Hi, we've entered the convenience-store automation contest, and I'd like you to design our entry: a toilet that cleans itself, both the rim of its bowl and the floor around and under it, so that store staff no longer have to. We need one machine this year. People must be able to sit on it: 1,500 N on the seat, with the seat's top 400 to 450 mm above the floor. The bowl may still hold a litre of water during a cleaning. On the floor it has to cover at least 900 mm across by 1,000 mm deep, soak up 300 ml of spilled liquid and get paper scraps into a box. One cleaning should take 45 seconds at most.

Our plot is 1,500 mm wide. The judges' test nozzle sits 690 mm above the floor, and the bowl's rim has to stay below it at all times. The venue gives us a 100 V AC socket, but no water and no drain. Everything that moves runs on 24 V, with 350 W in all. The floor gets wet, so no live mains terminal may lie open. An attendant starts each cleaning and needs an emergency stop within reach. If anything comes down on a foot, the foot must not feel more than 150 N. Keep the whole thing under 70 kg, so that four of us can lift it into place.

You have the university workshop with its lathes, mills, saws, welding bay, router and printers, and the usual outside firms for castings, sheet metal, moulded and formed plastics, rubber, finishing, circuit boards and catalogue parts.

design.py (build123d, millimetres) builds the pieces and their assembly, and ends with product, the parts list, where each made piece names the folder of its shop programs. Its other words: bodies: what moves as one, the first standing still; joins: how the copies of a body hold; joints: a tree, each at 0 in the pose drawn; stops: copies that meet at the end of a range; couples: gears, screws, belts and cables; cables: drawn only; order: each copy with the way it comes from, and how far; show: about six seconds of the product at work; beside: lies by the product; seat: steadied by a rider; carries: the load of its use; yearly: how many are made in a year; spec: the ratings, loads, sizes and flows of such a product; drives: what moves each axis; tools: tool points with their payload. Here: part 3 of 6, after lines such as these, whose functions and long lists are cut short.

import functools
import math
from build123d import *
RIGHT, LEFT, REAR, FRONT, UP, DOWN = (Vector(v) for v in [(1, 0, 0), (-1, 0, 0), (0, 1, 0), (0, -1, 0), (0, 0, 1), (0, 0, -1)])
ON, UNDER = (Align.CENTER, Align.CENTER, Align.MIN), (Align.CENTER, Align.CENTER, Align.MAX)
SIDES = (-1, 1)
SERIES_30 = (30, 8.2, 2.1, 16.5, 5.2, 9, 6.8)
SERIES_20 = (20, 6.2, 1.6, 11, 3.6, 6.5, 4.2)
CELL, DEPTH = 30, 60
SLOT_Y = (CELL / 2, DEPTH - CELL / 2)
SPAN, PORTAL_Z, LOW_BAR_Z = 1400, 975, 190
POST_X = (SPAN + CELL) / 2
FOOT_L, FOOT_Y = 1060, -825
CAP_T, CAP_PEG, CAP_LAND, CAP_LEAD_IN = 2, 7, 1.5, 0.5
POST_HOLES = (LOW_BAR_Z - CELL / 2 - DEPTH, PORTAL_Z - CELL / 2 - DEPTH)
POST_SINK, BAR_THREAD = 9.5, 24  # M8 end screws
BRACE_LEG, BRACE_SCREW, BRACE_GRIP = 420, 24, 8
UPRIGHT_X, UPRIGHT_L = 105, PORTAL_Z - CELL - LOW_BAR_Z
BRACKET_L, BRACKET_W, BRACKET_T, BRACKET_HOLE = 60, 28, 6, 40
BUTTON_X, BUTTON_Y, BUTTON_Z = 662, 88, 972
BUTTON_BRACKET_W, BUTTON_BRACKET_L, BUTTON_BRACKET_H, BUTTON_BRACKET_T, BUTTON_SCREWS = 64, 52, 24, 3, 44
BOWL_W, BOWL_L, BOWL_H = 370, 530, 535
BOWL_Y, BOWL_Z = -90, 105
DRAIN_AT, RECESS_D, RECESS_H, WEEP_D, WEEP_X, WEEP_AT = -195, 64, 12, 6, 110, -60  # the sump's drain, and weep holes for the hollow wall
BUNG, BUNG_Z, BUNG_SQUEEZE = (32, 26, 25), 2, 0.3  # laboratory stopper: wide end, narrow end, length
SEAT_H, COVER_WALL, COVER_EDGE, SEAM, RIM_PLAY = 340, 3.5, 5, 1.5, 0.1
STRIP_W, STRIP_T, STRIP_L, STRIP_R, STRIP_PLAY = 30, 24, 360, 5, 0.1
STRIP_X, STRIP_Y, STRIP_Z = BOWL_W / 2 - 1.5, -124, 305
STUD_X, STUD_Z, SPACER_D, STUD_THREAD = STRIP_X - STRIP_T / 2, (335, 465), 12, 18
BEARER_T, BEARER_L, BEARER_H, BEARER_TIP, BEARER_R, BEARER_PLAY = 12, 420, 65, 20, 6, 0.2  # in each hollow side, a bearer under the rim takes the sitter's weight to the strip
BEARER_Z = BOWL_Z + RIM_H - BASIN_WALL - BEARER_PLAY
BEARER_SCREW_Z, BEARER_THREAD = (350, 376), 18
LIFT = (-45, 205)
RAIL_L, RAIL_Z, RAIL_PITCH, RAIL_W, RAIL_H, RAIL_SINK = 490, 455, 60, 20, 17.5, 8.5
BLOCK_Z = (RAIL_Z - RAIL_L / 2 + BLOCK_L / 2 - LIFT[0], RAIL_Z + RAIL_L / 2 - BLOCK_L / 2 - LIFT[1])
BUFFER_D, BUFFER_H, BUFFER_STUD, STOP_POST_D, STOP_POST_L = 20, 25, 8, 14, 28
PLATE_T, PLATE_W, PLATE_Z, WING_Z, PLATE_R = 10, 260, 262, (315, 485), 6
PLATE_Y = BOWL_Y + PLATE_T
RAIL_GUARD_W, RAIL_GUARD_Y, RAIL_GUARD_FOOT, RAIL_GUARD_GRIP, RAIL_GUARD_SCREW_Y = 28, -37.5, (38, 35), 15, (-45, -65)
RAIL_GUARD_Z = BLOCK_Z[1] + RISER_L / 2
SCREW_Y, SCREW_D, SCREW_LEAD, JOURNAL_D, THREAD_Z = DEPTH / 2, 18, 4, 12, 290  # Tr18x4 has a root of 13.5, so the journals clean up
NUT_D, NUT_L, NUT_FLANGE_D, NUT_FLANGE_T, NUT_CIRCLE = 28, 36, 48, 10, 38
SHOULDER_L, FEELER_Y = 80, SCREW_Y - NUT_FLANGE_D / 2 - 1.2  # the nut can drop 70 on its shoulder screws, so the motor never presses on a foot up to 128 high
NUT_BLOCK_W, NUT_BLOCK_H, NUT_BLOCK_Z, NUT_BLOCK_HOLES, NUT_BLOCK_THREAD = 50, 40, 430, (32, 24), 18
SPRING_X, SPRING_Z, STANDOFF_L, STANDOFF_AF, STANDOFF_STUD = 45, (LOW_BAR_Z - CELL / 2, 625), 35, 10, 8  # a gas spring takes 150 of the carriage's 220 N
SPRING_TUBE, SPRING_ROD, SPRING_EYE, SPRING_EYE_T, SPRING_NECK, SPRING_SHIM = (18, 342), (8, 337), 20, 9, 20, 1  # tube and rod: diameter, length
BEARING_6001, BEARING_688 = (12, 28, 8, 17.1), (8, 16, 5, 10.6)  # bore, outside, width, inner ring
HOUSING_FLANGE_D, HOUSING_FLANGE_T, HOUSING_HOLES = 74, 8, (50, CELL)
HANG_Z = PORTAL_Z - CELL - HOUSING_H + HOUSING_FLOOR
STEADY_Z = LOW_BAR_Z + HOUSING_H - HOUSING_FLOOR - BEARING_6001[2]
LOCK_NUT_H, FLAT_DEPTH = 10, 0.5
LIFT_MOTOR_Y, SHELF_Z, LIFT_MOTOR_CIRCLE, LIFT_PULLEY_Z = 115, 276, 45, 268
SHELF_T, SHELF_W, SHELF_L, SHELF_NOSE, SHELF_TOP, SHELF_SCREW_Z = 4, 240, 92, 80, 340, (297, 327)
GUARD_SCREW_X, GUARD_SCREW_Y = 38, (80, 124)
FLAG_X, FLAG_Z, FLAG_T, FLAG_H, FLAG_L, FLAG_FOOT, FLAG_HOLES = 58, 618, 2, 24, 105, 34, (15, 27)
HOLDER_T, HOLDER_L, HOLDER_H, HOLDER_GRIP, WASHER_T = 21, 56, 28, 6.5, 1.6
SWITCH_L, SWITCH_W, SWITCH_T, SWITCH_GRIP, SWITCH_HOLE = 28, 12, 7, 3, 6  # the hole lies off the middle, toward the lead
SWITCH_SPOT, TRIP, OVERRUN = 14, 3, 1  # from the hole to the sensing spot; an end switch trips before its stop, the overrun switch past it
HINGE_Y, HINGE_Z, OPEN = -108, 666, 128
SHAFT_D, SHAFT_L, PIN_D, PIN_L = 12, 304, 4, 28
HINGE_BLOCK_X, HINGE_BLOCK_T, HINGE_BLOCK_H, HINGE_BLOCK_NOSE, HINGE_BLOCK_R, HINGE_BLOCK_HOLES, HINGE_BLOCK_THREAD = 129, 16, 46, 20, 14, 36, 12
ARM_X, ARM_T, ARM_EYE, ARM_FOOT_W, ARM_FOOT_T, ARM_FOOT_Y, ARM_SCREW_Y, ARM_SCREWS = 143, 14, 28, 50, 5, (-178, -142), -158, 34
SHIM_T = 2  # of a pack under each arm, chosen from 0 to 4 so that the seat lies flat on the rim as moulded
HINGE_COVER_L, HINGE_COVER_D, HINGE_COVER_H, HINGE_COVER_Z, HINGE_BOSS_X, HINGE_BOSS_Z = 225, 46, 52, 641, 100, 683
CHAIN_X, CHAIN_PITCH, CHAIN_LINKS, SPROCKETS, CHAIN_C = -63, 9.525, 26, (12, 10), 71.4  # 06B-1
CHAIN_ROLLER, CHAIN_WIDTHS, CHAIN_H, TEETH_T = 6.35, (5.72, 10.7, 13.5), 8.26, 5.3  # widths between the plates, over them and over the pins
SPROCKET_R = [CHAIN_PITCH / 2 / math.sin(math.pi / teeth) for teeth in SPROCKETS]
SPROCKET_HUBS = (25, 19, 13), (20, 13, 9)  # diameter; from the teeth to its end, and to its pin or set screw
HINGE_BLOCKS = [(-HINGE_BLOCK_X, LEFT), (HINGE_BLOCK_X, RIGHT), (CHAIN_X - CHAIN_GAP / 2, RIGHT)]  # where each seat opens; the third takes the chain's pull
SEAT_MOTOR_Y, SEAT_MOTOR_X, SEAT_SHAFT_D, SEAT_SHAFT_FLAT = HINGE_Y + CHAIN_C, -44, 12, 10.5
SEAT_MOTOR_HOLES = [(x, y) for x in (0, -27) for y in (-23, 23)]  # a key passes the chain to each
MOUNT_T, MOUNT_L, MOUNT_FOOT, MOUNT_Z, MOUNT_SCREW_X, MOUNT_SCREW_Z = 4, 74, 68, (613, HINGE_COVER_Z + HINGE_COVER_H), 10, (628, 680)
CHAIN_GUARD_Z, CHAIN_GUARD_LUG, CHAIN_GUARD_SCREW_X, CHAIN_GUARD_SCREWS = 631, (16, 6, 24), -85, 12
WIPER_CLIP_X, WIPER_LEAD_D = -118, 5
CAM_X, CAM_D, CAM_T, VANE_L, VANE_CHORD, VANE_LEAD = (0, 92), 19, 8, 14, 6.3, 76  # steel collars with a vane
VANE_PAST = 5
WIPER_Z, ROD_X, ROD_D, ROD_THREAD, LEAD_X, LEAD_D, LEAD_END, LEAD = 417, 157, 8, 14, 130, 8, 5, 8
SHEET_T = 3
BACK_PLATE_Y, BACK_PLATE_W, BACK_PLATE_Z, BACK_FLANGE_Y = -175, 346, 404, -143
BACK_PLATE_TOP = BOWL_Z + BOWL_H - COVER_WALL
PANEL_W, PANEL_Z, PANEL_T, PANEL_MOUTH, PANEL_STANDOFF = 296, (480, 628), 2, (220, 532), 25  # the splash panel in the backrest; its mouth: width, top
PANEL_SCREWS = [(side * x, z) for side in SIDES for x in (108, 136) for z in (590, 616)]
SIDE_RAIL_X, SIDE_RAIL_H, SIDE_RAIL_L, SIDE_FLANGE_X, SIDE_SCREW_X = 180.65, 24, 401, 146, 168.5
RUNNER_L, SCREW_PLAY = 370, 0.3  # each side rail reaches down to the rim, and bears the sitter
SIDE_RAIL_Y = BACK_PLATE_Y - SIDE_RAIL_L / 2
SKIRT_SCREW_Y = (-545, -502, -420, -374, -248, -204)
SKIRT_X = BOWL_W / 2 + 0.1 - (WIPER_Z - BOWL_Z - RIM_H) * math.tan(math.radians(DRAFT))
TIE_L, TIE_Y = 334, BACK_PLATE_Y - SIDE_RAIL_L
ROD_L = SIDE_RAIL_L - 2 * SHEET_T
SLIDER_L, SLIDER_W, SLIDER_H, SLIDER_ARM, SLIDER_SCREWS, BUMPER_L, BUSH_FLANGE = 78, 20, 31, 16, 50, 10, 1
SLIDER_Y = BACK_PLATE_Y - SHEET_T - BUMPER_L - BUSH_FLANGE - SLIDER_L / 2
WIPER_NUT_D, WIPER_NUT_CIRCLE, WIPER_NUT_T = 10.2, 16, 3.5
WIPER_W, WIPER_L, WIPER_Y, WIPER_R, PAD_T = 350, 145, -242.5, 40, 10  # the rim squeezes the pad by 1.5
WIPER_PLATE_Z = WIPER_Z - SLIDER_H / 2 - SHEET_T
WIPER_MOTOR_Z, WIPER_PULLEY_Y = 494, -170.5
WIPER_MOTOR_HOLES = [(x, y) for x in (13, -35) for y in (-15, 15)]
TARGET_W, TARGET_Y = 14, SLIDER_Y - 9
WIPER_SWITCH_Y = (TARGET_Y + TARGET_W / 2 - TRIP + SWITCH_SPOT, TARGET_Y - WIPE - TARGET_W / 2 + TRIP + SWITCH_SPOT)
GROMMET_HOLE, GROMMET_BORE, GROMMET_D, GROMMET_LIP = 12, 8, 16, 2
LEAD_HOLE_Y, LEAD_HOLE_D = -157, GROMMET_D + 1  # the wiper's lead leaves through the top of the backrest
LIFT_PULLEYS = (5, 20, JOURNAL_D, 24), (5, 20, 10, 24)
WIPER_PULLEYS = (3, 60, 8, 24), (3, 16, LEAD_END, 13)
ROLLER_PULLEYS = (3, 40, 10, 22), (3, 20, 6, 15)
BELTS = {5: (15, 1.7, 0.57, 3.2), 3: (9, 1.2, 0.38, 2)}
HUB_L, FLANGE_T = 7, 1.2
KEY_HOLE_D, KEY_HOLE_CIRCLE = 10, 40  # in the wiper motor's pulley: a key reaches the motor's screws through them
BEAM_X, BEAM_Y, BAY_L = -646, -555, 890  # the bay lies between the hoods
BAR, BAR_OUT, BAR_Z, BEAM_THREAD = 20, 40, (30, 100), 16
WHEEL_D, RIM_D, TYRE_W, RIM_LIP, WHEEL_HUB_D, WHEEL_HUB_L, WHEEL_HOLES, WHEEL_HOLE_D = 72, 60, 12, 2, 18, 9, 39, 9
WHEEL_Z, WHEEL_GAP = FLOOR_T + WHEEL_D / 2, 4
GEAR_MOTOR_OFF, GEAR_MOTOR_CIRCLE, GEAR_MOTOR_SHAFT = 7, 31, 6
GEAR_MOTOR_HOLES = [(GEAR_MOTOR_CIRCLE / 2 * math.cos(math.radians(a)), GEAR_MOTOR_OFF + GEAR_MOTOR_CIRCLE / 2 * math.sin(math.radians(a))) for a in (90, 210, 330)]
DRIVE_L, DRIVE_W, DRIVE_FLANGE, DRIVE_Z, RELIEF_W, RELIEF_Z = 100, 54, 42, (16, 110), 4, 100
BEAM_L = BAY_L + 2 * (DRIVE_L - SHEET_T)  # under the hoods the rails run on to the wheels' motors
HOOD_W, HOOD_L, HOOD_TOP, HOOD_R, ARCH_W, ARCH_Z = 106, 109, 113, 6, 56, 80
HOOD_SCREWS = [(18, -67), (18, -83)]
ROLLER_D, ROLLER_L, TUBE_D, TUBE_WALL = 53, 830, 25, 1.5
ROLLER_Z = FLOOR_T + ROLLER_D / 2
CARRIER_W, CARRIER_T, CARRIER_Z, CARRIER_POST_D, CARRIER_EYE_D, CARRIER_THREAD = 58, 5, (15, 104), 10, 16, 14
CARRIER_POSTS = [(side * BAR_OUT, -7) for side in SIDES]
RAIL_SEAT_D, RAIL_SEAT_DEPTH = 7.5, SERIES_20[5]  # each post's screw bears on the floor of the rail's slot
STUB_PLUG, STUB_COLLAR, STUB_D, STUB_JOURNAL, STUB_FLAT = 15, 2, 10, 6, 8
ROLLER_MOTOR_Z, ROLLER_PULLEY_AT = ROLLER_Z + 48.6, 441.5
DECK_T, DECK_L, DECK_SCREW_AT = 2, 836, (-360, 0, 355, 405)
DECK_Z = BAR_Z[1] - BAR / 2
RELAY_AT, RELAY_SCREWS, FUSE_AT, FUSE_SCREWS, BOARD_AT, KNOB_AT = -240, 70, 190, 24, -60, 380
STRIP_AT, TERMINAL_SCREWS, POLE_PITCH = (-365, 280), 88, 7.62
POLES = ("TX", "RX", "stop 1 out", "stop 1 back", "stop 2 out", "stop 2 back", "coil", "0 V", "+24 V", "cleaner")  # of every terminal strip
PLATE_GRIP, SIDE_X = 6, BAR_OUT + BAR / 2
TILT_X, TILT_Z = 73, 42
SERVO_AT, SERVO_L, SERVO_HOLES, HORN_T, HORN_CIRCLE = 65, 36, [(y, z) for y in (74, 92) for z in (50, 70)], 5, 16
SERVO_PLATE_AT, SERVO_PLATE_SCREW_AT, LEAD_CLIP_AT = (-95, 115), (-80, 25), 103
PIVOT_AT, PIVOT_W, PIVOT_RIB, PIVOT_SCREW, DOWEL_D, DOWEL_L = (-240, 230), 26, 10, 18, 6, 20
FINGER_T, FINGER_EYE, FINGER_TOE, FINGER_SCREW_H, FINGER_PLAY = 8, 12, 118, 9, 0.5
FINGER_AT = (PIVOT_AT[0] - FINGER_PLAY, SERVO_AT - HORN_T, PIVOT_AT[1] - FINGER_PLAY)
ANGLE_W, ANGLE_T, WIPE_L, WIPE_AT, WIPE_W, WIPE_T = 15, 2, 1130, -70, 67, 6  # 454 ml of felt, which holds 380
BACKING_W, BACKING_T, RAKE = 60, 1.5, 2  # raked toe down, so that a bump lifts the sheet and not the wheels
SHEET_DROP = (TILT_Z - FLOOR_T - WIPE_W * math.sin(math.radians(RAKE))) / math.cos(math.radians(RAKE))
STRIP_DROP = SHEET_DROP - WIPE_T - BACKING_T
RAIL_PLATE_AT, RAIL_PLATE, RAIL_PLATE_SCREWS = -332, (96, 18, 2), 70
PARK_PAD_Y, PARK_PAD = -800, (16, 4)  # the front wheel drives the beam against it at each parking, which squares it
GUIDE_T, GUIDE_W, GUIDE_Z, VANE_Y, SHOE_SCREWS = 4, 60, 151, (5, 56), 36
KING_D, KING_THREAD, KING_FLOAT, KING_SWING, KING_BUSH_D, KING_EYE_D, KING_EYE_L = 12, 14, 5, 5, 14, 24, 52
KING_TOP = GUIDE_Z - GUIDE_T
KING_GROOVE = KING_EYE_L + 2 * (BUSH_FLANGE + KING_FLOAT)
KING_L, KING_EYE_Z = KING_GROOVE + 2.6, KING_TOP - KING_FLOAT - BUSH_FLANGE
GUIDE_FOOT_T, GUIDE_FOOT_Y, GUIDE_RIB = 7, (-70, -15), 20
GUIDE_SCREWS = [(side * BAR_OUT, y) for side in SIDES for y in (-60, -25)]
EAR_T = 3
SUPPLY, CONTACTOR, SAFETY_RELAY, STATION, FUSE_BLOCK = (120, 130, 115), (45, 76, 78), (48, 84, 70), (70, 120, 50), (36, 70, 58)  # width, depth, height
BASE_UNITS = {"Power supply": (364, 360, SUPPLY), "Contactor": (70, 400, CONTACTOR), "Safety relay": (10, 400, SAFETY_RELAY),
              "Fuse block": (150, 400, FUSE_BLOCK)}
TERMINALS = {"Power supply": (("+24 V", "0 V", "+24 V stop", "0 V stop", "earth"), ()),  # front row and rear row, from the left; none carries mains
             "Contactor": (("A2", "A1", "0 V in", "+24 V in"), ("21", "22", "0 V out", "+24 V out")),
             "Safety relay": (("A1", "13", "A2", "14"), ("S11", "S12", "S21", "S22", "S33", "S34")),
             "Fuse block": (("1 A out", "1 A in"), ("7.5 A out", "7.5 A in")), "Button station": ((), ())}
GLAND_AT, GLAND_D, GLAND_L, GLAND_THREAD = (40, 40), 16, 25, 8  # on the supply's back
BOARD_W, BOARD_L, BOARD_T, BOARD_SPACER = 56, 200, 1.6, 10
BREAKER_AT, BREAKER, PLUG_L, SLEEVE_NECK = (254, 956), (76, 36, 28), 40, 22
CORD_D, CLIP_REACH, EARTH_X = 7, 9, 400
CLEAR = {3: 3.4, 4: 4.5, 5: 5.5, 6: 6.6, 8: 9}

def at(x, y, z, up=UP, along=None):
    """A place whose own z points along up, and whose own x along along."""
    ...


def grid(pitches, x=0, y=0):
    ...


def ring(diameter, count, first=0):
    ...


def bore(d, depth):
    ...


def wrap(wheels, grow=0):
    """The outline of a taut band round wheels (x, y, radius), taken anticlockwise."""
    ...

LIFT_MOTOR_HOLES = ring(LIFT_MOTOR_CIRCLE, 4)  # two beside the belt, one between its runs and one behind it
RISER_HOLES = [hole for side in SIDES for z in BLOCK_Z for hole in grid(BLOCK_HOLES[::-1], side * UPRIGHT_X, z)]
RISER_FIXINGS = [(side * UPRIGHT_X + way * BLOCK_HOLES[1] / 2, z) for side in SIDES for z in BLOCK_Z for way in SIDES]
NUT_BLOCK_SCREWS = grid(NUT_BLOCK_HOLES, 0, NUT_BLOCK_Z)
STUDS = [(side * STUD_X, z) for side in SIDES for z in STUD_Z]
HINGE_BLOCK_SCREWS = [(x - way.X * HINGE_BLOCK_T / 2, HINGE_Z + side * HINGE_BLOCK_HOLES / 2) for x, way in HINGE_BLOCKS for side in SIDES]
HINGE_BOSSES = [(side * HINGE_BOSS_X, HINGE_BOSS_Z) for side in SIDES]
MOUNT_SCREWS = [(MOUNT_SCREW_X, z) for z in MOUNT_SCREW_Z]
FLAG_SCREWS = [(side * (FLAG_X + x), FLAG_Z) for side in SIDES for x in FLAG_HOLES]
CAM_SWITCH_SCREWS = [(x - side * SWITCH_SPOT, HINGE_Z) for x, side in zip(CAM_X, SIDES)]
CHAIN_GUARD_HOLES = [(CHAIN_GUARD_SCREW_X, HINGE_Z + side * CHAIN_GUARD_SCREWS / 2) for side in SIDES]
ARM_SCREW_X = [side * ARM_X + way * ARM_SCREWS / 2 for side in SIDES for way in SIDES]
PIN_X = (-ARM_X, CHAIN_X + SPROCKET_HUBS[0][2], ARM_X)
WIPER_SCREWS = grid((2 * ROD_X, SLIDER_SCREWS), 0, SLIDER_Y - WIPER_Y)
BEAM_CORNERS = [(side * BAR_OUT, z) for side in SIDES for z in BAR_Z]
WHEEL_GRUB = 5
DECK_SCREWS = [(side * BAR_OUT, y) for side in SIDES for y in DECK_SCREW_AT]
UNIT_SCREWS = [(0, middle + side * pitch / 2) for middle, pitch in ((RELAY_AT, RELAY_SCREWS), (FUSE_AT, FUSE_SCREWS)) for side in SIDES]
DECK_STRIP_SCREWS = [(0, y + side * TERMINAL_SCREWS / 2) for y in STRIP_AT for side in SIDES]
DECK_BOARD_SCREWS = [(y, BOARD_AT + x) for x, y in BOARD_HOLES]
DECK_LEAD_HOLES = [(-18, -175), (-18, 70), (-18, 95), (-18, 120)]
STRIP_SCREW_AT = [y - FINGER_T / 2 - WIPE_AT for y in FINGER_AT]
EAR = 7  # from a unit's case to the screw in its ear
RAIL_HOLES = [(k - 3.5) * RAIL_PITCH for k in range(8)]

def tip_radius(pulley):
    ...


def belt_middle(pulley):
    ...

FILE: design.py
@functools.cache
def pulley(sizes, key_holes=False):
    """HTD pulley with two flanges; its hub stands on z = 0, with a set screw on the +y side."""
    pitch, teeth, hole, hub = sizes
    tip, (width, back, _, groove) = tip_radius(sizes), BELTS[pitch]
    with BuildPart() as part:
        Cylinder(hub / 2, HUB_L, align=ON)
        with Locations((0, 0, HUB_L), (0, 0, HUB_L + FLANGE_T + width + 1)):
            Cylinder(tip + back + 0.6, FLANGE_T, align=ON)
        with BuildSketch(Plane.XY.offset(HUB_L + FLANGE_T)):
            Circle(tip)
            with PolarLocations(tip - groove / 6, teeth):
                Circle(groove / 2, mode=Mode.SUBTRACT)
        extrude(amount=width + 1)
        Cylinder(hole / 2, 4 * belt_middle(sizes), mode=Mode.SUBTRACT)
        with Locations(at(0, hub / 2, HUB_L / 2, REAR)):
            bore(3, hub / 2)
        if key_holes:
            with Locations(*ring(KEY_HOLE_CIRCLE, 4, 45)):
                Cylinder(KEY_HOLE_D / 2, 4 * belt_middle(sizes), mode=Mode.SUBTRACT)
    return part.part


def belt(wheels):
    """An endless belt round pulleys (x, y, sizes); its teeth are left off"""
    width, back = BELTS[wheels[0][2][0]][:2]
    tips = [(x, y, tip_radius(sizes)) for x, y, sizes in wheels]
    with BuildPart() as part:
        extrude(wrap(tips, back), amount=width / 2, both=True)
        extrude(wrap(tips), amount=width / 2, both=True, mode=Mode.SUBTRACT)
    return part.part


def sprocket(k, hole, flat=0):
    """06B sprocket; its teeth lie about z = 0 and its hub above, with a hole across it for a pin or a set screw."""
    hub, hub_length, cross_at = SPROCKET_HUBS[k]
    with BuildPart() as part:
        with BuildSketch():
            Circle(SPROCKET_R[k] + 1.8)
            with PolarLocations(SPROCKET_R[k] + 0.5, SPROCKETS[k], 180):
                Circle(CHAIN_ROLLER / 2 + 0.6, mode=Mode.SUBTRACT)
        extrude(amount=TEETH_T / 2, both=True)
        Cylinder(hub / 2, hub_length, align=ON)
        with BuildSketch():
            Circle(hole / 2)
            if flat:
                split(bisect_by=Plane.XZ.offset(hole / 2 - flat))
        extrude(amount=2 * hub_length, both=True, mode=Mode.SUBTRACT)
        with Locations(at(0, hub / 2, cross_at, REAR)):
            bore(PIN_D, hub / 2 if flat else hub)
    return part.part


def chain():
    """06B chain round both sprockets; each row of link plates is drawn as one band"""
    wheels = [(0, 0, SPROCKET_R[0]), (CHAIN_C, 0, SPROCKET_R[1])]
    path, (inside, outside, pins) = wrap(wheels).face().outer_wire(), CHAIN_WIDTHS
    start = min(range(720), key=lambda k: (path @ (k / 720)).X) / 720
    with BuildPart() as part:
        with BuildSketch(Plane.XY.offset(inside / 2), Plane.XY.offset(-outside / 2)):
            add(wrap(wheels, CHAIN_H / 2))
            add(wrap(wheels, -CHAIN_H / 2), mode=Mode.SUBTRACT)
        extrude(amount=(outside - inside) / 2)
        with Locations(*[path @ ((start + k / CHAIN_LINKS) % 1) for k in range(CHAIN_LINKS)]):
            Cylinder(CHAIN_ROLLER / 2, inside)
            Cylinder(3.3 / 2, pins)
    return part.part


def motor_shaft(d, flat, out, flat_length, inside):
    with BuildPart() as shaft:
        with Locations((0, 0, out)):
            Cylinder(d / 2, out + inside, align=UNDER)
        chamfer(shaft.edges().sort_by(Axis.Z)[-1], 0.4)
        with Locations((0, flat - d / 2, out)):
            Box(d, d, flat_length, align=(Align.CENTER, Align.MIN, Align.MAX), mode=Mode.SUBTRACT)
    return shaft.part


def lift_motor():
    with BuildPart() as motor:
        for d, length in ((55, 45), (53, 141), (50, 169), (38, 186)):  # gearbox, motor, brake, encoder
            Cylinder(d / 2, length, align=UNDER)
        Cylinder(14, 2, align=ON)
        with Locations((0, 0, 2)):
            bore(10.06, 12)
        with Locations(*LIFT_MOTOR_HOLES):
            bore(5, 10)
    return motor.part


def angle_motor(box, end, can, shaft, holes, thread):
    """Gearbox (length, width, thickness) under z = 0, with the motor and its encoder at -x."""
    with BuildPart() as motor:
        with Locations((end, 0, 0)):
            Box(*box, align=(Align.MAX, Align.CENTER, Align.MAX))
        fillet(motor.edges().filter_by(Axis.Z), 3)
        with Locations(at(end - box[0], 0, -box[2] / 2, LEFT)):
            Cylinder(can[0] / 2, can[1], align=ON)
            Cylinder(can[0] / 2 - 3, can[1] + 14, align=ON)
        Cylinder(shaft / 2 + 2.5, 1, align=ON)
        with Locations((0, 0, 1)):
            bore(shaft + 0.06, 21)
        with Locations(*holes):
            bore(thread, 7)
    return motor.part


def gear_motor():
    with BuildPart() as motor:
        with Locations((0, GEAR_MOTOR_OFF, 0)):
            for d, length in ((37, 24), (34.5, 55), (32, 59), (14, 68)):  # gearbox, motor, encoder board, magnet
                Cylinder(d / 2, length, align=UNDER)
        Cylinder(6, 6, align=ON)
        with Locations((0, 0, 6)):
            bore(GEAR_MOTOR_SHAFT + 0.06, 12)
        with Locations(*GEAR_MOTOR_HOLES):
            bore(3, 4)
    return motor.part


def wiper_screw():
    with BuildPart() as screw:
        with Locations((0, 0, -BUSH_FLANGE - SCREW_PLAY)):
            Cylinder(LEAD_D / 2, SIDE_RAIL_L - 2 * (BUSH_FLANGE + SCREW_PLAY), align=UNDER)
        with Locations((0, 0, 24)):
            Cylinder(LEAD_END / 2, SIDE_RAIL_L + 28, align=UNDER)
        chamfer([screw.edges().filter_by(GeomType.CIRCLE).sort_by(Axis.Z)[k] for k in (0, -1)], 0.4)
    return screw.part


SERVO_THREADS = [(SIDE_X + PLATE_GRIP - TILT_X, y - SERVO_AT, z - TILT_Z) for y, z in SERVO_HOLES]


def servo():
    half = TILT_X - SIDE_X - PLATE_GRIP
    with BuildPart() as case:
        with BuildSketch(Plane.XZ) as side:
            with Locations((0, -12)):
                Rectangle(2 * half, 50, align=(Align.CENTER, Align.MIN))
            chamfer(side.vertices(), 3)
        extrude(amount=-SERVO_L)
        with Locations(at(0, 0, 0, FRONT)):
            bore(8.06, 6)
        with Locations(*[at(*hole, LEFT) for hole in SERVO_THREADS]):
            bore(3, 5)
    return case.part


def servo_horn():
    with BuildPart() as horn:
        Cylinder(4, 5.9, align=UNDER)
        Cylinder(4, HORN_T, align=ON)
        with Locations((0, 0, HORN_T)):
            Cylinder(11, HORN_T - 0.2, align=UNDER)
            with GridLocations(HORN_CIRCLE, 1, 2, 1):
                bore(3, HORN_T)
    return horn.part


def limit_switch():
    """Its screw is at the origin, its lead at +x; it senses upward or, at the lift's nut, from its other end."""
    with BuildPart() as switch:
        with Locations((-SWITCH_HOLE, 0, 0)):
            Box(SWITCH_L, SWITCH_W, SWITCH_T, align=ON)
        with Locations((0, 0, SWITCH_T)):
            bore(3.2, SWITCH_T)
            bore(6, SWITCH_T - SWITCH_GRIP)
    return switch.part


STOP_PANEL = 2  # a contact block is drawn screwed up against a panel of this thickness
STOP_22, STOP_16 = (22, 40, 14, 20, 47), (16, 32, 22, 20, 28)  # barrel, head, collar's height, head's height, depth


def stop_collar(sizes):
    barrel, head, collar, _, _ = sizes
    with BuildPart() as part:
        Cylinder(head / 2, collar, align=ON)
        Cylinder(barrel / 2, 12, align=UNDER)
    return part.part


def stop_head(sizes):
    _, head, collar, high, _ = sizes
    with BuildPart() as part:
        with Locations((0, 0, collar)):
            Cylinder(head / 2, high, align=ON)
        fillet(part.edges().sort_by(Axis.Z)[-1], 3)
    return part.part


def stop_contacts(sizes):
    barrel, _, _, _, deep = sizes
    with BuildPart() as part:
        with Locations((0, 0, -STOP_PANEL)):
            Cylinder(barrel / 2 + 4, 12, align=UNDER)
            bore(barrel, 11)
        with Locations((0, 0, -14)):
            Box(2 * barrel, 1.2 * barrel, deep - 14, align=UNDER)
    return part.part


def cased_unit(name):
    """A unit with two ears for screws, and its rows of screw terminals on steps at its ends."""
    width, depth, height = BASE_UNITS.get(name, (0, 0, STATION))[2]
    with BuildPart() as unit:
        Box(width, depth, height, align=ON)
        chamfer(unit.edges().filter_by(Axis.Z), 2)
        Box(min(width - 6, 40), depth + 4 * EAR, EAR_T, align=ON)
        with Locations(*[(0, side * (depth / 2 + EAR), EAR_T) for side in SIDES]):
            bore(CLEAR[3], EAR_T)
        for side, row in zip(SIDES, TERMINALS[name]):
            if row:
                with Locations((0, side * depth / 2, height)):
                    Box(width, 32, 24, mode=Mode.SUBTRACT)
                with Locations((0, side * (depth / 2 - 8), height - 12)):
                    with GridLocations(width / (len(row) + 0.5), 1, len(row), 1):
                        bore(6, 3)
        if name == "Power supply":
            with Locations(at(GLAND_AT[0], depth / 2, GLAND_AT[1], REAR)):
                bore(GLAND_D, GLAND_THREAD + 2)
    return unit.part


def cable_gland():
    with BuildPart() as gland:
        Cylinder(GLAND_D / 2, GLAND_THREAD, align=UNDER)
        Cylinder(7.6, GLAND_L, align=ON)
        for low, high in ((0, 3.5), (5.5, 19)):
            with BuildSketch(Plane.XY.offset(low)):
                RegularPolygon(19 / 2, 6, major_radius=False)
            extrude(amount=high - low)
        Cylinder(CORD_D / 2, 2 * GLAND_L, mode=Mode.SUBTRACT)
    return gland.part


def station_button():
    with BuildPart() as button:
        Cylinder(14, 6, align=ON)
        Cylinder(11, 10, align=ON)
    return button.part


RELAY, FUSE_BOX = (58, 104, 66), (40, 44, 52)  # width, depth, height


def deck_unit(size, screws):
    with BuildPart() as unit:
        Box(*size, align=ON)
        chamfer(unit.edges().filter_by(Axis.Z), 3)
        with Locations(*[at(0, side * screws / 2, 0, DOWN) for side in SIDES]):
            bore(4, 8)
    return unit.part


def relay_lid():
    with BuildPart() as lid:
        Box(RELAY[0] + 4, RELAY[1] - 4, 14, align=ON)
        chamfer(lid.edges().group_by(Axis.Z)[-1], 3)
        with Locations(*[(-RELAY[0] / 2, y, 14) for y in (-24, 4)]):  # ways for wires
            Box(20, 9, 16, mode=Mode.SUBTRACT)
    return lid.part


def terminal_strip():
    with BuildPart() as strip:
        Box(TERMINAL_SCREWS + 12, 30, EAR_T, align=ON)
        Box(len(POLES) * POLE_PITCH, 30, 14, align=ON)
        with GridLocations(POLE_PITCH, 1, len(POLES) + 1, 1):
            Box(1.2, 34, 20, align=ON)
        with Locations((0, 0, 14)):
            with GridLocations(POLE_PITCH, 16, len(POLES), 2):
                bore(5.5, 3)
        with Locations(*[(side * TERMINAL_SCREWS / 2, 0, EAR_T) for side in SIDES]):
            bore(CLEAR[3], EAR_T)
    return strip.part


def breaker():
    """The earth leakage breaker behind the plug, with its two buttons; the cord leaves toward +x."""
    length, width, height = BREAKER
    with BuildPart() as case:
        Box(length, width, height)
        fillet(case.edges(), 4)
        with Locations(at(length / 2, 0, 0, RIGHT)):
            Cone(9, 5.5, SLEEVE_NECK, align=ON)
        with Locations(*[(side * 12, 0, height / 2) for side in SIDES]):
            Cylinder(6, 1.5, align=ON)
    return case.part


def mains_plug():
    """NEMA 5-15P; its back lies on z = 0."""
    with BuildPart() as plug:
        Box(26, 20, PLUG_L, align=ON)
        fillet(plug.edges().filter_by(Axis.Z), 3)
        with Locations((0, 0, PLUG_L)):
            with Locations(*[(side * 12.7 / 2, 5) for side in SIDES]):
                Box(1.5, 6.35, 16.5, align=ON)
            with Locations((0, 5 - 11.9)):
                Cylinder(4.75 / 2, 20, align=ON)
    return plug.part


def cord_clip(d):
    with BuildPart() as clip:
        with BuildSketch(Plane.XZ):
            with Locations((CLIP_REACH, d / 2 + 1)):
                Circle(d / 2 + 1)
            with Locations((-5, 0)):
                Rectangle(CLIP_REACH + 5, EAR_T, align=(Align.MIN, Align.MIN))
            with Locations((CLIP_REACH, d / 2 + 1)):
                Circle(d / 2, mode=Mode.SUBTRACT)
        extrude(amount=5, both=True)
        with Locations((0, 0, EAR_T)):
            bore(CLEAR[3], EAR_T)
    return clip.part


def grommet(panel):
    """Push-in grommet: a flange on the panel, and a tapered barb under it."""
    with BuildPart() as part:
        Cylinder(GROMMET_D / 2, GROMMET_LIP, align=ON)
        fillet(part.edges().sort_by(Axis.Z)[-1], 0.4 * GROMMET_LIP)
        Cylinder(GROMMET_HOLE / 2, panel, align=UNDER)
        with Locations((0, 0, -panel)):
            Cone(GROMMET_HOLE / 2 - 0.6, GROMMET_HOLE / 2 + 0.6, GROMMET_LIP, align=UNDER)
        Cylinder(GROMMET_BORE / 2, 4 * (panel + GROMMET_LIP), mode=Mode.SUBTRACT)
    return part.part


LUG_T, LUG_L, SERRATED_T = 1, 20, 0.7


def earth_lug():
    with BuildPart() as lug:
        with BuildSketch():
            Circle(6)
            Rectangle(LUG_L / 2, 4, align=(Align.MIN, Align.CENTER))
            Circle(6.4 / 2, mode=Mode.SUBTRACT)
        extrude(amount=LUG_T)
        with Locations(at(LUG_L, 0, 2.6, RIGHT)):
            Cylinder(2.5, LUG_L / 2 + 1, align=UNDER)
    return lug.part


# ---------------------------------------------------------------- where each copy lies

AT = {}  # a piece's name: the places of its copies
SLOT_NUTS = {}  # a profile's copy: the nuts in its slots


def lay(name, *places):
    """Adds copies of a piece, and gives their names."""
    known = AT.setdefault(name, [])
    known.extend(places)
    return [f"{name}-{k + 1}" for k in range(len(known) - len(places), len(known))]


def slot_fixing(screw, grip, nut, profile, point, out):
    """A screw through grip into a nut in the profile's slot, which opens toward out at point."""
    name, number = profile.rsplit("-", 1)
    along = Plane(AT[name][int(number) - 1]).z_dir
    lip = (SERIES_20 if name == "Beam rail" else SERIES_30)[2]
    lay(screw, at(*(Vector(point) + out * grip), out, along))
    SLOT_NUTS.setdefault(profile, []).extend(lay(nut, at(*(Vector(point) - out * lip), out, along)))


def brace_corner(corner, first, second, profiles):
    """A corner bracket whose legs run along first and second, each on one of the profiles."""
    lay("Corner bracket", at(*corner, first.cross(second), first))
    for leg, out, profile in ((first, second, profiles[0]), (second, first, profiles[1])):
        slot_fixing("Bracket screw", BRACKET_T, "Slot nut M6", profile, Vector(corner) + leg * BRACKET_HOLE, out)


def on_plate(holes, depth, up):
    """Places at the carriage plate's holes, depth behind its front."""
    return [at(x, BOWL_Y + depth, z, up) for x, z in holes]


def grub(place, height, shaft, length=4):
    """The set screw of a hub at place, with its tip on the shaft."""
    return place * at(0, shaft + length, height, REAR)


# Portal
MID_Y, BAR_UNDER_Z = DEPTH / 2, PORTAL_Z - CELL
lay("Foot", *[at(side * POST_X, FOOT_Y + FOOT_L, DEPTH / 2, FRONT) for side in SIDES])
lay("Post", *[at(side * POST_X, MID_Y, DEPTH, UP, RIGHT * side) for side in SIDES])
lay("Crossbar", *[at(-SPAN / 2, MID_Y, z - CELL / 2, RIGHT, UP) for z in (LOW_BAR_Z, PORTAL_Z)])
lay("Upright", *[at(side * UPRIGHT_X, MID_Y, LOW_BAR_Z) for side in SIDES])
for k, side in enumerate(SIDES, 1):
    out, post, foot, upright = RIGHT * side, f"Post-{k}", f"Foot-{k}", f"Upright-{k}"
    brace = at(side * POST_X, -BRACE_LEG / 2, DEPTH + BRACE_LEG / 2, Vector(0, -1, -1).normalized(), RIGHT) * Pos(0, -DEPTH / 2, 0)
    lay("Brace", brace)
    slot_fixing("Brace screw", BRACE_GRIP, "Slot nut M6", foot, (side * POST_X, BRACE_SCREW - BRACE_LEG, DEPTH), UP)
    slot_fixing("Brace screw", BRACE_GRIP, "Slot nut M6", post, (side * POST_X, 0, DEPTH + BRACE_LEG - BRACE_SCREW), FRONT)
    lay("End screw", *[at(side * (POST_X + CELL / 2 - POST_SINK), y, DEPTH + z, out) for y in SLOT_Y for z in POST_HOLES])
    lay("End cap", at(side * POST_X, FOOT_Y, DEPTH / 2, FRONT), at(side * POST_X, FOOT_Y + FOOT_L, DEPTH / 2, REAR), at(side * POST_X, MID_Y, PORTAL_Z - CAP_T))
    brace_corner((side * (UPRIGHT_X + CELL / 2), SLOT_Y[0], LOW_BAR_Z), out, UP, ("Crossbar-1", upright))
    brace_corner((side * (UPRIGHT_X + CELL / 2), SLOT_Y[0], BAR_UNDER_Z), out, DOWN, ("Crossbar-2", upright))
    brace_corner((side * SPAN / 2, SLOT_Y[0], BAR_UNDER_Z), -out, DOWN, ("Crossbar-2", post))
    brace_corner((side * POST_X, 0, DEPTH), FRONT, UP, (foot, post))
    brace_corner((side * POST_X, DEPTH, DEPTH), REAR, UP, (foot, post))
    slot_fixing("Button bracket screw", BUTTON_BRACKET_T, "Slot nut M6", "Crossbar-2", (BUTTON_X + side * BUTTON_SCREWS / 2, DEPTH, PORTAL_Z - CELL / 2), REAR)
lay("Button bracket", at(BUTTON_X, DEPTH, BUTTON_Z))
for part, sunk in (("Stop button", 0), ("Stop button head", 0), ("Stop button contacts", BUTTON_BRACKET_T - STOP_PANEL)):
    lay(part, at(BUTTON_X, BUTTON_Y, BUTTON_Z - sunk))

# Lift
for k, side in enumerate(SIDES, 1):
    upright, x = f"Upright-{k}", side * UPRIGHT_X
    lay("Lift rail", at(x, 0, RAIL_Z, FRONT, UP))
    lay("Rail block", *[at(x, 0, z, FRONT, UP) for z in BLOCK_Z])
    lay("Riser", *[at(x, PLATE_Y, z, FRONT, UP) for z in BLOCK_Z])
    for hole in RAIL_HOLES:
        slot_fixing("Rail screw", RAIL_H - RAIL_SINK, "Slot nut M5", upright, (x, 0, RAIL_Z + hole), FRONT)
    for end in SIDES:
        z = RAIL_Z + end * (RAIL_L + BUFFER_D) / 2
        lay("Stop post", at(x, 0, z, REAR))
        lay("Lift buffer", at(x, 0, z, FRONT))
        slot_fixing("Stop post screw", STOP_POST_L, "Slot nut M6", upright, (x, 0, z), FRONT)
    for z in SHELF_SCREW_Z:
        slot_fixing("Shelf screw", SHELF_T, "Slot nut M6", upright, (x, DEPTH, z), REAR)
    lay("Flag", at(side * FLAG_X, PLATE_Y, FLAG_Z, UP * side, RIGHT * side))
FLAG_ENDS = (FLAG_Z + LIFT[0] - FLAG_H / 2, FLAG_Z + LIFT[1] + FLAG_H / 2)
for k, side, z in ((1, -1, FLAG_ENDS[1] - TRIP), (2, 1, FLAG_ENDS[1] + OVERRUN), (1, -1, FLAG_ENDS[0] + TRIP)):  # top, overrun, bottom
    holder = at(side * (UPRIGHT_X - CELL / 2), 0, z, LEFT * side, REAR)
    lay("Switch holder", holder)
    lay("Holder washer", holder * Pos(SLOT_Y[1], 0, HOLDER_GRIP))
    slot_fixing("Holder screw", HOLDER_GRIP + WASHER_T, "Slot nut M6", f"Upright-{k}", (side * (UPRIGHT_X - CELL / 2), SLOT_Y[1], z), LEFT * side)
    lay("Lift switch", holder * Pos(SWITCH_L / 2 + SWITCH_HOLE, 0, HOLDER_T))
    lay("Lift switch screw", AT["Lift switch"][-1] * Pos(0, 0, SWITCH_GRIP))
for k, z, way in ((1, LOW_BAR_Z, UP), (2, BAR_UNDER_Z, DOWN)):
    lay("Screw housing", at(0, SCREW_Y, z, way))
    for x, y in grid(HOUSING_HOLES, 0, SCREW_Y):
        slot_fixing("Housing screw", HOUSING_FLANGE_T, "Slot nut M6", f"Crossbar-{k}", (x, y, z), way)
lay("Lift screw", at(0, SCREW_Y, 0))
for part in ("inner ring", "outer ring"):
    lay(f"Hanging bearing {part}", *[at(0, SCREW_Y, HANG_Z + k * BEARING_6001[2]) for k in (0, 1)])
    lay(f"Steady bearing {part}", at(0, SCREW_Y, STEADY_Z))  # the journal slides in it: the screw can grow, and the housing lifts to pass a new belt
    lay(f"Hinge bearing {part}", *[at(x, HINGE_Y, HINGE_Z, -way) for x, way in HINGE_BLOCKS])
lay("Lock nut", at(0, SCREW_Y, HANG_Z + 2 * BEARING_6001[2]))
NUT_SEAT = at(0, SCREW_Y, NUT_BLOCK_Z - NUT_BLOCK_H / 2, DOWN, LEFT)
lay("Nut block", NUT_SEAT)
lay("Lift nut", NUT_SEAT)
lay("Lift nut screw", *[NUT_SEAT * Pos(x, y, 0) for x, y in ring(NUT_CIRCLE, 4, 45)])
lay("Nut switch", NUT_SEAT * at(0, FEELER_Y - SCREW_Y - SWITCH_L / 2 - SWITCH_HOLE, 0, UP, FRONT))
lay("Nut switch screw", AT["Nut switch"][0] * Pos(0, 0, SWITCH_GRIP))
lay("Motor shelf", at(0, DEPTH, SHELF_Z))
LIFT_MOTOR = at(0, LIFT_MOTOR_Y, SHELF_Z, DOWN, LEFT)
lay("Lift motor", LIFT_MOTOR)
lay("Lift motor shaft", LIFT_MOTOR)
lay("Lift motor screw", *[LIFT_MOTOR * Pos(x, y, SHELF_T) for x, y in LIFT_MOTOR_HOLES])
for name, y, shaft in (("Lift screw pulley", SCREW_Y, JOURNAL_D / 2 - FLAT_DEPTH), ("Lift motor pulley", LIFT_MOTOR_Y, 4)):
    lay(name, at(0, y, LIFT_PULLEY_Z, DOWN, LEFT))
    lay("Lift pulley grub", grub(AT[name][0], HUB_L / 2, shaft, 6))

lay("Lift belt", at(0, 0, LIFT_PULLEY_Z - belt_middle(LIFT_PULLEYS[0])))
for name, side in (("Left guard", -1), ("Right guard", 1)):
    lay(name, at(0, 0, SHELF_Z - SHELF_T))
    lay("Guard screw", *[at(side * GUARD_SCREW_X, y, SHELF_Z) for y in GUARD_SCREW_Y])
SPRING_Y = (PLATE_Y - SPRING_SHIM) / 2
lay("Spring washer", at(SPRING_X, 0, SPRING_Z[0], FRONT))
slot_fixing("Spring standoff", SPRING_SHIM, "Slot nut M6", "Crossbar-1", (SPRING_X, 0, SPRING_Z[0]), FRONT)
lay("Spring standoff", at(SPRING_X, PLATE_Y, SPRING_Z[1], REAR))
lay("Spring screw", *[place * Pos(0, 0, STANDOFF_L + SPRING_EYE_T) for place in AT["Spring standoff"]])
lay("Gas spring rod", at(SPRING_X, SPRING_Y, SPRING_Z[0], FRONT, UP))
lay("Gas spring tube", at(SPRING_X, SPRING_Y, SPRING_Z[1], FRONT, DOWN))

# Carriage and basin
lay("Carriage plate", at(0, PLATE_Y, 0, FRONT))
lay("Riser screw", *on_plate(RISER_HOLES, 0, FRONT))
lay("Riser fixing screw", *on_plate(RISER_FIXINGS, 0, FRONT))
lay("Rail guard", *[at(side * UPRIGHT_X, 0, RAIL_GUARD_Z) for side in SIDES])
lay("Rail guard screw", *[at(side * UPRIGHT_X, y, RAIL_GUARD_Z + RAIL_GUARD_GRIP) for side in SIDES for y in RAIL_GUARD_SCREW_Y])
lay("Nut block screw", *on_plate(NUT_BLOCK_SCREWS, 0, FRONT))
lay("Flag screw", *on_plate(FLAG_SCREWS, PLATE_T + FLAG_T, REAR))
lay("Basin", at(0, BOWL_Y, BOWL_Z))
lay("Drain bung", at(0, BOWL_Y + DRAIN_AT, BOWL_Z + BUNG_Z, DOWN))
lay("Side strip", *[at(side * STUD_X, STRIP_Y, STRIP_Z, RIGHT) for side in SIDES])  # strips and spacers are bedded in sanitary silicone, which also fills the bearers' slots
lay("Rim bearer", *[at(side * STUD_X - BEARER_T / 2, STRIP_Y - STRIP_W / 2, BEARER_Z, RIGHT, FRONT) for side in SIDES])
lay("Bearer screw", *[at(side * STUD_X, STRIP_Y + STRIP_W / 2, z, REAR) for side in SIDES for z in BEARER_SCREW_Z])
lay("Strip spacer", *on_plate(STUDS, 0, REAR))
lay("Strip screw", *on_plate(STUDS, PLATE_T, REAR))

# Seat hinge and its drive
lay("Hinge block", *[at(x, HINGE_Y, HINGE_Z, way) for x, way in HINGE_BLOCKS])
lay("Hinge block screw", *on_plate(HINGE_BLOCK_SCREWS, PLATE_T, REAR))
lay("Hinge shaft", at(0, HINGE_Y, HINGE_Z, RIGHT))
lay("Hinge sleeve", *[at(side * HINGE_BLOCK_X, HINGE_Y, HINGE_Z, LEFT * side) for side in SIDES])
lay("Hinge arm", *[at(side * ARM_X, HINGE_Y, HINGE_Z, RIGHT) for side in SIDES])
lay("Arm shim", *[at(side * ARM_X, ARM_SCREW_Y, BOWL_Z + BOWL_H) for side in SIDES])
lay("Hinge pin", *[at(x, HINGE_Y, HINGE_Z - PIN_L / 2) for x in PIN_X])
lay("Hinge sprocket", at(CHAIN_X, HINGE_Y, HINGE_Z, RIGHT))
lay("Chain", at(CHAIN_X, HINGE_Y, HINGE_Z, RIGHT))
for x, angle in zip(CAM_X, (-VANE_LEAD, OPEN + VANE_LEAD)):  # the edge of each vane reaches its switch at one end of the swing
    lay("Cam", at(x + VANE_PAST, HINGE_Y, HINGE_Z, RIGHT) * Rot(0, 0, angle))
    lay("Cam grub", AT["Cam"][-1] * at(0, -SHAFT_D / 2 - 4, -VANE_L - CAM_T / 2, FRONT))
lay("Seat switch", *[at(x, BOWL_Y, z, FRONT, LEFT * side) for (x, z), side in zip(CAM_SWITCH_SCREWS, SIDES)])
lay("Seat switch screw", *on_plate(CAM_SWITCH_SCREWS, -SWITCH_GRIP, FRONT))
lay("Hinge cover", at(0, BOWL_Y, HINGE_COVER_Z))
lay("Hinge cover screw", *on_plate(HINGE_BOSSES, PLATE_T, REAR))
lay("Motor mount", at(SEAT_MOTOR_X, PLATE_Y, HINGE_Z))
lay("Mount screw", *on_plate(MOUNT_SCREWS, PLATE_T + MOUNT_T, REAR))
SEAT_MOTOR = at(SEAT_MOTOR_X, SEAT_MOTOR_Y, HINGE_Z, LEFT, UP)
lay("Seat motor", SEAT_MOTOR)
lay("Seat motor shaft", SEAT_MOTOR * Rot(0, 0, -90))
lay("Seat motor screw", *[SEAT_MOTOR * Pos(x, y, MOUNT_T) for x, y in SEAT_MOTOR_HOLES])
lay("Motor sprocket", at(CHAIN_X, SEAT_MOTOR_Y, HINGE_Z, RIGHT))
lay("Sprocket grub", grub(AT["Motor sprocket"][0], SPROCKET_HUBS[1][2], SEAT_SHAFT_FLAT - SEAT_SHAFT_D / 2, 5))
lay("Chain guard", at(0, PLATE_Y, 0))
lay("Chain guard screw", *on_plate(CHAIN_GUARD_HOLES, PLATE_T + CHAIN_GUARD_LUG[1], REAR))
lay("Wiper clip", *on_plate([(WIPER_CLIP_X, HINGE_Z)], PLATE_T, REAR))
lay("Wiper clip screw", *on_plate([(WIPER_CLIP_X, HINGE_Z)], PLATE_T + EAR_T, REAR))

# Seat cover and rim wiper
lay("Seat cover", at(0, BOWL_Y, BOWL_Z))
lay("Arm screw", *[at(x, ARM_SCREW_Y, BOWL_Z + BOWL_H + SHIM_T + ARM_FOOT_T) for x in ARM_SCREW_X])
lay("Back plate", at(0, BACK_PLATE_Y, 0))
PANEL_Y = BACK_PLATE_Y + SHEET_T + PANEL_STANDOFF
lay("Panel standoff", *[at(x, BACK_PLATE_Y + SHEET_T, z, REAR) for x, z in PANEL_SCREWS])
lay("Back panel", at(0, PANEL_Y, 0, FRONT))
lay("Panel screw", *[at(x, PANEL_Y + PANEL_T, z, REAR) for x, z in PANEL_SCREWS])
lay("Seat liner", at(0, 0, BOWL_Z + SEAT_H - COVER_WALL))
ARM_NUTS = lay("Clinch nut M4", *[at(x, ARM_SCREW_Y, BACK_PLATE_TOP - SHEET_T, DOWN) for x in ARM_SCREW_X])
RAIL_NUTS = lay("Clinch nut M4", *[at(side * SIDE_SCREW_X, BACK_PLATE_Y - SHEET_T, WIPER_Z, FRONT) for side in SIDES])
lay("Seat grommet", at(0, LEAD_HOLE_Y, BACK_PLATE_TOP))
lay("Front tie", at(0, TIE_Y, WIPER_Z, REAR))
for side, rail in zip(SIDES, ("Left rail", "Right rail")):
    out = RIGHT * side
    lay(rail, at(side * SIDE_RAIL_X, SIDE_RAIL_Y, WIPER_Z))
    lay("Skirt screw", *[at(side * SKIRT_X, y, WIPER_Z, out) for y in SKIRT_SCREW_Y])
    lay("Side rail screw", at(side * SIDE_SCREW_X, BACK_PLATE_Y + SHEET_T, WIPER_Z, REAR))
    lay("Guide rod", at(side * ROD_X, SIDE_RAIL_Y, WIPER_Z, REAR))
    lay("Slider", at(side * ROD_X, SLIDER_Y, WIPER_Z, UP, out))
    for end in SIDES:
        way = REAR * end
        lay("Rod screw", at(side * ROD_X, SIDE_RAIL_Y + end * (SIDE_RAIL_L / 2 + SHEET_T), WIPER_Z, way))
        lay("Rod bumper", at(side * ROD_X, SIDE_RAIL_Y + end * ROD_L / 2, WIPER_Z, -way))
        lay("Slider bush", at(side * ROD_X, SLIDER_Y + end * SLIDER_L / 2, WIPER_Z, way))
        lay("Screw bush", at(side * LEAD_X, SIDE_RAIL_Y + end * SIDE_RAIL_L / 2, WIPER_Z, -way))
        lay("Wiper nut screw", at(side * LEAD_X, SLIDER_Y + SLIDER_ARM / 2 + WIPER_NUT_T, WIPER_Z + end * WIPER_NUT_CIRCLE / 2, REAR))
    lay("Wiper screw", at(side * LEAD_X, BACK_PLATE_Y, WIPER_Z, REAR))
    lay("Wiper nut", at(side * LEAD_X, SLIDER_Y + SLIDER_ARM / 2, WIPER_Z, REAR))
    lay("Wiper screw pulley", at(side * LEAD_X, WIPER_PULLEY_Y, WIPER_Z, REAR))
    lay("Wiper pulley grub", grub(AT["Wiper screw pulley"][-1], HUB_L / 2, LEAD_END / 2))
lay("Wiper switch", *[at(SIDE_RAIL_X - SHEET_T, y, WIPER_Z, LEFT) for y in WIPER_SWITCH_Y])
lay("Wiper switch screw", *[place * Pos(0, 0, SWITCH_GRIP) for place in AT["Wiper switch"]])
lay("Wiper target", at(ROD_X + SLIDER_W / 2, TARGET_Y, WIPER_Z, RIGHT))
lay("Wiper plate", at(0, WIPER_Y, WIPER_PLATE_Z))
lay("Wiper pad", at(0, WIPER_Y, WIPER_PLATE_Z - PAD_T))
lay("Wiper plate screw", *[at(x, y + WIPER_Y, WIPER_PLATE_Z, DOWN) for x, y in WIPER_SCREWS])
WIPER_MOTOR = at(0, BACK_PLATE_Y, WIPER_MOTOR_Z, REAR)
lay("Wiper motor", WIPER_MOTOR)
lay("Wiper motor shaft", WIPER_MOTOR)
lay("Wiper motor screw", *[WIPER_MOTOR * Pos(x, y, SHEET_T) for x, y in WIPER_MOTOR_HOLES])
lay("Wiper motor pulley", at(0, WIPER_PULLEY_Y, WIPER_MOTOR_Z, REAR))
lay("Wiper pulley grub", grub(AT["Wiper motor pulley"][0], HUB_L / 2, 3))
lay("Wiper belt", at(0, WIPER_PULLEY_Y + belt_middle(WIPER_PULLEYS[0]), 0, FRONT))

# Floor cleaner
BEAM = Pos(BEAM_X, BEAM_Y, 0)
ENDS = [BEAM * Rot(0, 0, turn) * Pos(0, -BAY_L / 2, 0) for turn in (0, 180)]  # front and rear; -y points outward
lay("Beam rail", *[BEAM * at(x, BEAM_L / 2, z, FRONT) for x, z in BEAM_CORNERS])
for end, hood in zip(ENDS, ("Hood", "Rear hood")):
    lay("Drive bracket", end)
    lay(hood, end)
    lay("Beam screw", *[end * at(x, -DRIVE_L, z, FRONT) for x, z in BEAM_CORNERS])
    motor = end * at(0, SHEET_T - DRIVE_L, WHEEL_Z, FRONT, UP)
    lay("Wheel motor", motor)
    lay("Wheel motor shaft", end * at(0, SHEET_T - DRIVE_L, WHEEL_Z, FRONT))
    lay("Wheel motor screw", *[motor * Pos(x, y, SHEET_T) for x, y in GEAR_MOTOR_HOLES])
    wheel = end * at(0, -DRIVE_L - WHEEL_GAP, WHEEL_Z, FRONT)
    lay("Wheel", wheel)
    lay("Tyre", wheel * Pos(0, 0, WHEEL_HUB_L + RIM_LIP))
    lay("Wheel grub", grub(wheel, WHEEL_GRUB, 2.5, 6))
    lay("Roller carrier", end)
    lay("Carrier post", *[end * at(x, y, BAR_Z[0] + BAR / 2, DOWN) for x, y in CARRIER_POSTS])
    lay("Carrier post screw", *[end * at(x, y, BAR_Z[0] - BAR / 2 + RAIL_SEAT_DEPTH, DOWN) for x, y in CARRIER_POSTS])
    lay("Roller bearing outer ring", end * at(0, 0, ROLLER_Z, REAR))
    lay("Roller bearing inner ring", end * at(0, BUSH_FLANGE, ROLLER_Z, FRONT))
    lay("Roller stub", end * at(0, (BAY_L - ROLLER_L) / 2, ROLLER_Z, FRONT))
lay("Hood screw", *[ENDS[0] * Pos(x, y, HOOD_TOP) for x, y in HOOD_SCREWS])
HOOD_NUTS = lay("Clinch nut M4", *[ENDS[0] * at(x, y, DRIVE_Z[1] - SHEET_T, DOWN) for x, y in HOOD_SCREWS])
lay("Roller tube", BEAM * at(0, 0, ROLLER_Z, FRONT))
lay("Roller sleeve", BEAM * at(0, 0, ROLLER_Z, FRONT))
ROLLER_MOTOR = BEAM * at(0, BAY_L / 2 + CARRIER_T, ROLLER_MOTOR_Z, FRONT)
lay("Roller motor", ROLLER_MOTOR)
lay("Roller motor shaft", ROLLER_MOTOR)
lay("Roller motor screw", *[ROLLER_MOTOR * Pos(x, y, CARRIER_T) for x, y in GEAR_MOTOR_HOLES])
for name, z, shaft in (("Roller pulley", ROLLER_Z, STUB_D / 2 - FLAT_DEPTH), ("Roller motor pulley", ROLLER_MOTOR_Z, 2.5)):
    lay(name, BEAM * at(0, ROLLER_PULLEY_AT, z, FRONT))
    lay("Roller pulley grub", grub(AT[name][0], HUB_L / 2, shaft))
lay("Roller belt", BEAM * at(0, ROLLER_PULLEY_AT - belt_middle(ROLLER_PULLEYS[0]), 0, FRONT))
DECK = BEAM * Pos(0, 0, DECK_Z)
lay("Deck", DECK)
for x, y in DECK_SCREWS:
    slot_fixing("Deck screw", DECK_T, "Slot nut M4", "Beam rail-4" if x > 0 else "Beam rail-2", (BEAM_X + x, BEAM_Y + y, DECK_Z), DOWN)
lay("Clinch nut M3", *[DECK * at(x, y, -DECK_T, DOWN) for x, y in DECK_STRIP_SCREWS + DECK_BOARD_SCREWS])
lay("Deck grommet", *[DECK * Pos(x, y, 0) for x, y in DECK_LEAD_HOLES])
lay("Relay", DECK * Pos(0, RELAY_AT, 0))
lay("Relay lid", DECK * Pos(0, RELAY_AT, RELAY[2]))
lay("Fuse box", DECK * Pos(0, FUSE_AT, 0))
lay("Deck unit screw", *[DECK * at(x, y, -DECK_T, DOWN) for x, y in UNIT_SCREWS])
lay("Terminal strip", *[DECK * at(0, y, 0, UP, REAR) for y in STRIP_AT])
lay("Deck strip screw", *[DECK * Pos(x, y, EAR_T) for x, y in DECK_STRIP_SCREWS])
DECK_SPACERS = lay("Board spacer", *[DECK * Pos(x, y, 0) for x, y in DECK_BOARD_SCREWS])
lay("Driver board", DECK * at(0, BOARD_AT, BOARD_SPACER, UP, REAR))
lay("Deck board screw", *[DECK * Pos(x, y, BOARD_SPACER + BOARD_T) for x, y in DECK_BOARD_SCREWS])
for part in ("Stop knob", "Stop knob head", "Stop knob contacts"):
    lay(part, DECK * Pos(0, KNOB_AT, 0))
lay("Servo plate", BEAM * at(SIDE_X, 0, 0, RIGHT))
LEAD_CLIP = BEAM * Pos(SIDE_X + PLATE_GRIP / 2, LEAD_CLIP_AT, BAR_Z[1] + BAR / 2)
lay("Cord clip", LEAD_CLIP)
lay("Lead clip screw", LEAD_CLIP * Pos(0, 0, EAR_T))
lay("Pivot", *[BEAM * Pos(SIDE_X, y, 0) for y in PIVOT_AT])
for y in (*SERVO_PLATE_SCREW_AT, *[y + PIVOT_SCREW for y in PIVOT_AT]):
    for rail, z in zip(("Beam rail-3", "Beam rail-4"), BAR_Z):
        slot_fixing("Side screw", PLATE_GRIP, "Slot nut M4", rail, (BEAM_X + SIDE_X, BEAM_Y + y, z), RIGHT)
lay("Servo", BEAM * Pos(TILT_X, SERVO_AT, TILT_Z))
TILT = BEAM * Pos(TILT_X, 0, TILT_Z) * Rot(0, RAKE, 0)  # the sheet holder, from its hinge
lay("Servo horn", TILT * at(0, SERVO_AT, 0, FRONT))
lay("Servo screw", *[BEAM * at(SIDE_X, y, z, LEFT) for y, z in SERVO_HOLES])
lay("Pivot pin", *[BEAM * at(TILT_X, y + PIVOT_RIB, TILT_Z, FRONT) for y in PIVOT_AT])
lay("Finger", *[TILT * at(0, y, 0, FRONT) for y in FINGER_AT])
lay("Horn screw", *[TILT * at(side * HORN_CIRCLE / 2, FINGER_AT[1] - FINGER_T, 0, FRONT) for side in SIDES])
lay("Sheet strip", TILT * Pos(0, WIPE_AT, -STRIP_DROP))
lay("Sheet backing", TILT * Pos(0, WIPE_AT, -STRIP_DROP))
lay("Finger screw", *[TILT * at(0, WIPE_AT + y, FINGER_SCREW_H - STRIP_DROP, LEFT) for y in STRIP_SCREW_AT])
lay("Wiping sheet", TILT * Pos(0, WIPE_AT, -SHEET_DROP))
lay("Rail plate", BEAM * at(SIDE_X, RAIL_PLATE_AT, BAR_Z[0], RIGHT))
for side in SIDES:
    slot_fixing("Rail plate screw", RAIL_PLATE[2], "Slot nut M4", "Beam rail-3", (BEAM_X + SIDE_X, BEAM_Y + RAIL_PLATE_AT + side * RAIL_PLATE_SCREWS / 2, BAR_Z[0]), RIGHT)
lay("Park pad", at(-SPAN / 2, PARK_PAD_Y, BAR_Z[0], LEFT))
lay("Guide arm", at(BEAM_X, 0, 0))
for x, y in GUIDE_SCREWS:
    slot_fixing("Guide screw", HOOD_TOP + GUIDE_FOOT_T - DRIVE_Z[1], "Slot nut M4", "Beam rail-4" if x > 0 else "Beam rail-2", (BEAM_X + x, y, DRIVE_Z[1]), UP)
lay("King bush", at(BEAM_X, SLOT_Y[0], KING_EYE_Z), at(BEAM_X, SLOT_Y[0], KING_EYE_Z - KING_EYE_L, DOWN))
lay("King pin", at(BEAM_X, SLOT_Y[0], KING_TOP))
lay("King clip", at(BEAM_X, SLOT_Y[0], KING_TOP - KING_GROOVE, DOWN))
for name in ("Guide shoe", "Sweep vane", "King pin screw"):
    lay(name, at(BEAM_X, SLOT_Y[0], GUIDE_Z))
